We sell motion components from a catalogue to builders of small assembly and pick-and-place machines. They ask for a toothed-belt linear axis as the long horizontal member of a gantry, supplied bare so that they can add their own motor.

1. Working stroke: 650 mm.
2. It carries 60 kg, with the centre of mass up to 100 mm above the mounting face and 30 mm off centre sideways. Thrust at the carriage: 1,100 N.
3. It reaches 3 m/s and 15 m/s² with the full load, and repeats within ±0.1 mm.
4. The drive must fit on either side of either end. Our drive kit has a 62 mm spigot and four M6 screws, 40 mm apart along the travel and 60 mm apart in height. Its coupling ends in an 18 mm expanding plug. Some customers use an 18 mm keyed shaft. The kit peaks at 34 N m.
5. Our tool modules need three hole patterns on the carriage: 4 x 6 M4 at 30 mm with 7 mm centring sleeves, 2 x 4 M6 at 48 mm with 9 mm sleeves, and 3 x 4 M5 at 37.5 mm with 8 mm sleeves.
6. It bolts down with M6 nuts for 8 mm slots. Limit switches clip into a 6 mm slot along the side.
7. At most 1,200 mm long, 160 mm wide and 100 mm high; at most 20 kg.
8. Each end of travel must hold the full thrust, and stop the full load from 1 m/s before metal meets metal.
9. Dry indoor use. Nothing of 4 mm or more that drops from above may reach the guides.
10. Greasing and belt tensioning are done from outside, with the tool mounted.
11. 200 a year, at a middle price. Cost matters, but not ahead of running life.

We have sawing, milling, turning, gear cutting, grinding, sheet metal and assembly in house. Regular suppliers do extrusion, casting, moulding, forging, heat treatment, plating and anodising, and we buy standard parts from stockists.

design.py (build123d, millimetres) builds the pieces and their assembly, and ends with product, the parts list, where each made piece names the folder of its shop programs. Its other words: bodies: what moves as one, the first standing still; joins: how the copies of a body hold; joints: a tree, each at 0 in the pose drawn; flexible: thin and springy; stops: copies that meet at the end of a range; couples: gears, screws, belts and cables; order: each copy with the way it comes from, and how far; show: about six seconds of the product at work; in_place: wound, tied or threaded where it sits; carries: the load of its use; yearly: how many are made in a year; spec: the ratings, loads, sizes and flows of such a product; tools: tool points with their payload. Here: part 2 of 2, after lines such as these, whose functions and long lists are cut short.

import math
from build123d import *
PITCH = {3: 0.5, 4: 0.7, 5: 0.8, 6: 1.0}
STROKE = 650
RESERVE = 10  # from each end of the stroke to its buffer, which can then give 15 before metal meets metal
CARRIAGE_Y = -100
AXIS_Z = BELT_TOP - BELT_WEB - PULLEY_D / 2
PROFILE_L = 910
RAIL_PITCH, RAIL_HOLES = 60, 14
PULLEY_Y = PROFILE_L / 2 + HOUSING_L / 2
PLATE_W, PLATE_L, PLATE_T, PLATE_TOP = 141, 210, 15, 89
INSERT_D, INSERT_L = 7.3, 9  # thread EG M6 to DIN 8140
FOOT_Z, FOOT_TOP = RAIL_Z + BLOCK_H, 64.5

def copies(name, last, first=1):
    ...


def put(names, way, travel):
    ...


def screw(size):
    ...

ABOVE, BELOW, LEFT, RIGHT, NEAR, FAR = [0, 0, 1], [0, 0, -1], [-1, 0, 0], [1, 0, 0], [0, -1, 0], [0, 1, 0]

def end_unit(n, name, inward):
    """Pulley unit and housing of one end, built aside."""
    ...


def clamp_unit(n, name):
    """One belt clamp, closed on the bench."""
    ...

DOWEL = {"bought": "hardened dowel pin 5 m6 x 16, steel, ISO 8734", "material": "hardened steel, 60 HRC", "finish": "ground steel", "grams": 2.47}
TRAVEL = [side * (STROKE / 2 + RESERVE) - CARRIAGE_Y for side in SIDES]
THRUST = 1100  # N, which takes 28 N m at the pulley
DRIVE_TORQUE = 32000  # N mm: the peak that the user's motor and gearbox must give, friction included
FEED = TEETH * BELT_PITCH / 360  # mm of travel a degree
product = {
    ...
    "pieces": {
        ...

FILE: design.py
        "Clamp dowel": {**DOWEL, "bought": "hardened dowel pin 3 m6 x 8, steel, ISO 8734", "grams": 0.44},
        "Locking insert": {"bought": f"wire thread insert DIN 8140 B, screw-locking, M6 x {INSERT_L}", "material": "stainless steel", "finish": "stainless steel", "grams": 0.9,
                           "threads": [{"male": male, "d": d, "pitch": PITCH[6], "from": [0, 0, 0], "to": [0, 0, -INSERT_L]} for male, d in ((True, INSERT_D), (False, 6))]},
        "Rail screw": screw("M4x16"),
        "Housing screw": screw("M6x25"),
        "Cover screw": screw("M3x8"),
        "Inner plate screw": screw("M3x12"),
        "Block screw": screw("M4x6"),
        "Clamp screw": screw("M3x6"),
        "Tension screw": screw("M6x80"),
        "Plate screw": screw("M5x14"),
    },
    "bodies": {
        "frame": ["Profile-1", "Belt-1"],
        "carriage": ["Carriage body-1", "Carriage plate-1", *copies("Guide block", 4),
                     *copies("Block screw", 16), *copies("O-ring", 8), *copies("Carriage dowel", 2),
                     *copies("Clamp plate", 2), *copies("Clamp block", 2), *copies("Clamp dowel", 4), *copies("Clamp screw", 12), *copies("Locking insert", 2), *copies("Tension screw", 2),
                     *copies("Plate screw", 6), *copies("Grease nipple", 4), *copies("Duct lid", 4)],
        "idler pulley": ["Pulley-1", *copies("Pulley flange", 2), *copies("Bearing inner ring", 2)],
        "drive pulley": ["Pulley-2", *copies("Pulley flange", 4, 3), *copies("Bearing inner ring", 4, 3)],
    },
    "joins": [
        *[[f"Bearing inner ring-{k}", f"Pulley-{(k + 1) // 2}", "press"] for k in range(1, 5)],
        *[[f"Circlip-{k}", f"End housing-{(k + 1) // 2}", "snap"] for k in range(1, 5)],
        *[[f"Housing dowel-{k}", f"End housing-{(k + 1) // 2}", "press"] for k in range(1, 5)],
        *[[f"Sealing disc-{k}", f"End housing-{(k + 1) // 2}", "snap"] for k in range(1, 4)],
        *[[name, "Carriage body-1", "press"] for name in copies("Carriage dowel", 2)],
        *[[f"Clamp dowel-{k}", f"Clamp plate-{(k + 1) // 2}", "press"] for k in range(1, 5)],
        *[[name, "Carriage plate-1", "press"] for name in copies("Grease nipple", 4)],
        *[[name, "Carriage plate-1", "glue"] for name in copies("Duct lid", 4)],
        *[[f"Rail cap-{k + 1}", f"Rail-{k // RAIL_HOLES + 1}", "press"] for k in range(2 * RAIL_HOLES)],
    ],
    "joints": [
        {"name": "travel", "type": "slide", "on": "frame", "moves": "carriage", "at": [0, CARRIAGE_Y, FOOT_Z], "axis": FAR, "range": TRAVEL},
        {"name": "drive shaft", "type": "hinge", "on": "frame", "moves": "drive pulley", "at": [0, PULLEY_Y, AXIS_Z], "axis": LEFT, "range": [mm / FEED for mm in TRAVEL]},
        {"name": "idler shaft", "type": "hinge", "on": "frame", "moves": "idler pulley", "at": [0, -PULLEY_Y, AXIS_Z], "axis": LEFT},
    ],
    "stops": [{"joint": "travel", "at": at, "between": ["Carriage body-1", name]} for at, name in zip(TRAVEL, copies("Buffer", 2))],
    "couples": [
        {"follows": "idler shaft", "drive": "drive shaft", "ratio": 1, "between": ["Pulley-1", "Pulley-2"], "belt": "Belt-1"},
        {"follows": "travel", "drive": "drive shaft", "ratio": FEED, "between": ["Clamp plate-2", "Pulley-2"], "belt": "Belt-1"},
    ],
    "tools": [{"on": "Carriage plate-1", "at": [0, CARRIAGE_Y, PLATE_TOP], "payload_kg": 60}],
    # The buffers' studs and all screws but the tension screws go in with medium thread locker
    "order": [
        {"put": ["Profile-1"]},
        put(copies("Nut strip", 2), NEAR, PROFILE_L),
        put(copies("Rail", 2), ABOVE, 60),
        put(copies("Rail screw", 2 * RAIL_HOLES), ABOVE, 60),
        put(copies("Rail cap", 2 * RAIL_HOLES), ABOVE, 40),
        {"group": "runner", "steps": [
            {"put": ["Carriage body-1"]},
            put(copies("Carriage dowel", 2), ABOVE, 15),
            put("Locking insert-1", NEAR, 60),
            put("Locking insert-2", FAR, 60),
            *[step for k in range(1, 5) for step in (
                {"group": f"block {k}", "steps": [{"put": [f"Guide block-{k}"]}, put(f"O-ring-{k}", ABOVE, 10)]}, put(f"@block {k}", BELOW, 30))],
            put(copies("Block screw", 16), ABOVE, 30)]},
        put("@runner", NEAR, PROFILE_L / 2),
        # The belt is fed through the return chamber and round the pulleys of the loose end units. Each clamp is closed on its belt end outside the profile,
        # then clamps and housings go home. The tension is set last, with the plate on. Here the belt is listed in its final place first
        {"put": ["Belt-1"], "in_place": "threaded"},
        clamp_unit(1, "front clamp"),
        put("@front clamp", NEAR, PROFILE_L / 2 + CARRIAGE_Y),
        clamp_unit(2, "rear clamp"),
        put("@rear clamp", FAR, PROFILE_L / 2 - CARRIAGE_Y),
        end_unit(1, "idler end", FAR),
        put("@idler end", NEAR, 40),
        put(copies("Housing screw", 4), NEAR, 100),
        end_unit(2, "drive end", NEAR),
        put("@drive end", FAR, 40),
        put(copies("Housing screw", 8, 5), FAR, 100),
        put(copies("O-ring", 8, 5), ABOVE, 10),
        {"group": "table", "steps": [
            {"put": ["Carriage plate-1"]},
            put(copies("Duct lid", 4), BELOW, 25),
            put(copies("Grease nipple", 2), NEAR, 12),
            put(copies("Grease nipple", 4, 3), FAR, 12)]},
        put("@table", ABOVE, 35),
        put(copies("Plate screw", 6), ABOVE, 25),
        put("Tension screw-1", NEAR, 90),
        put("Tension screw-2", FAR, 90),
        put(copies("Inner plate", 2), ABOVE, 20),
        put(copies("Inner plate screw", 2), FAR, 20),
        put(copies("Inner plate screw", 4, 3), NEAR, 20),
        put("End cover-1", NEAR, 10),
        put(copies("Cover screw", 4), NEAR, 15),
        put("End cover-2", FAR, 10),
        put(copies("Cover screw", 8, 5), FAR, 15),
        put(["Sealing disc-1", "Sealing disc-3"], LEFT, 15),
        put("Sealing disc-2", RIGHT, 15),
    ],
    "show": [
        {"move": {"drive shaft": (STROKE / 2 - CARRIAGE_Y) / FEED}, "seconds": 1.5},
        {"move": {"drive shaft": (-STROKE / 2 - CARRIAGE_Y) / FEED}, "seconds": 2},
        {"move": {"drive shaft": (STROKE / 4 - CARRIAGE_Y) / FEED}, "seconds": 1.5},
        {"move": {"drive shaft": 0}, "seconds": 1},
    ],
    "carries": [{"on": ["Carriage plate-1"], "newtons": 600}],
    "spec": {"grams": 18000, "size": [None, PLATE_W, PLATE_TOP],
             "work": [{"drive": "drive shaft", "by": "motor", "out": "travel", "travel": STROKE + 2 * RESERVE, "newtons": THRUST, "rated": DRIVE_TORQUE}],
             "loads": [{"on": "Carriage plate-1", "newtons": THRUST, "way": FAR, "at": [0, CARRIAGE_Y, PLATE_TOP]}]},
}
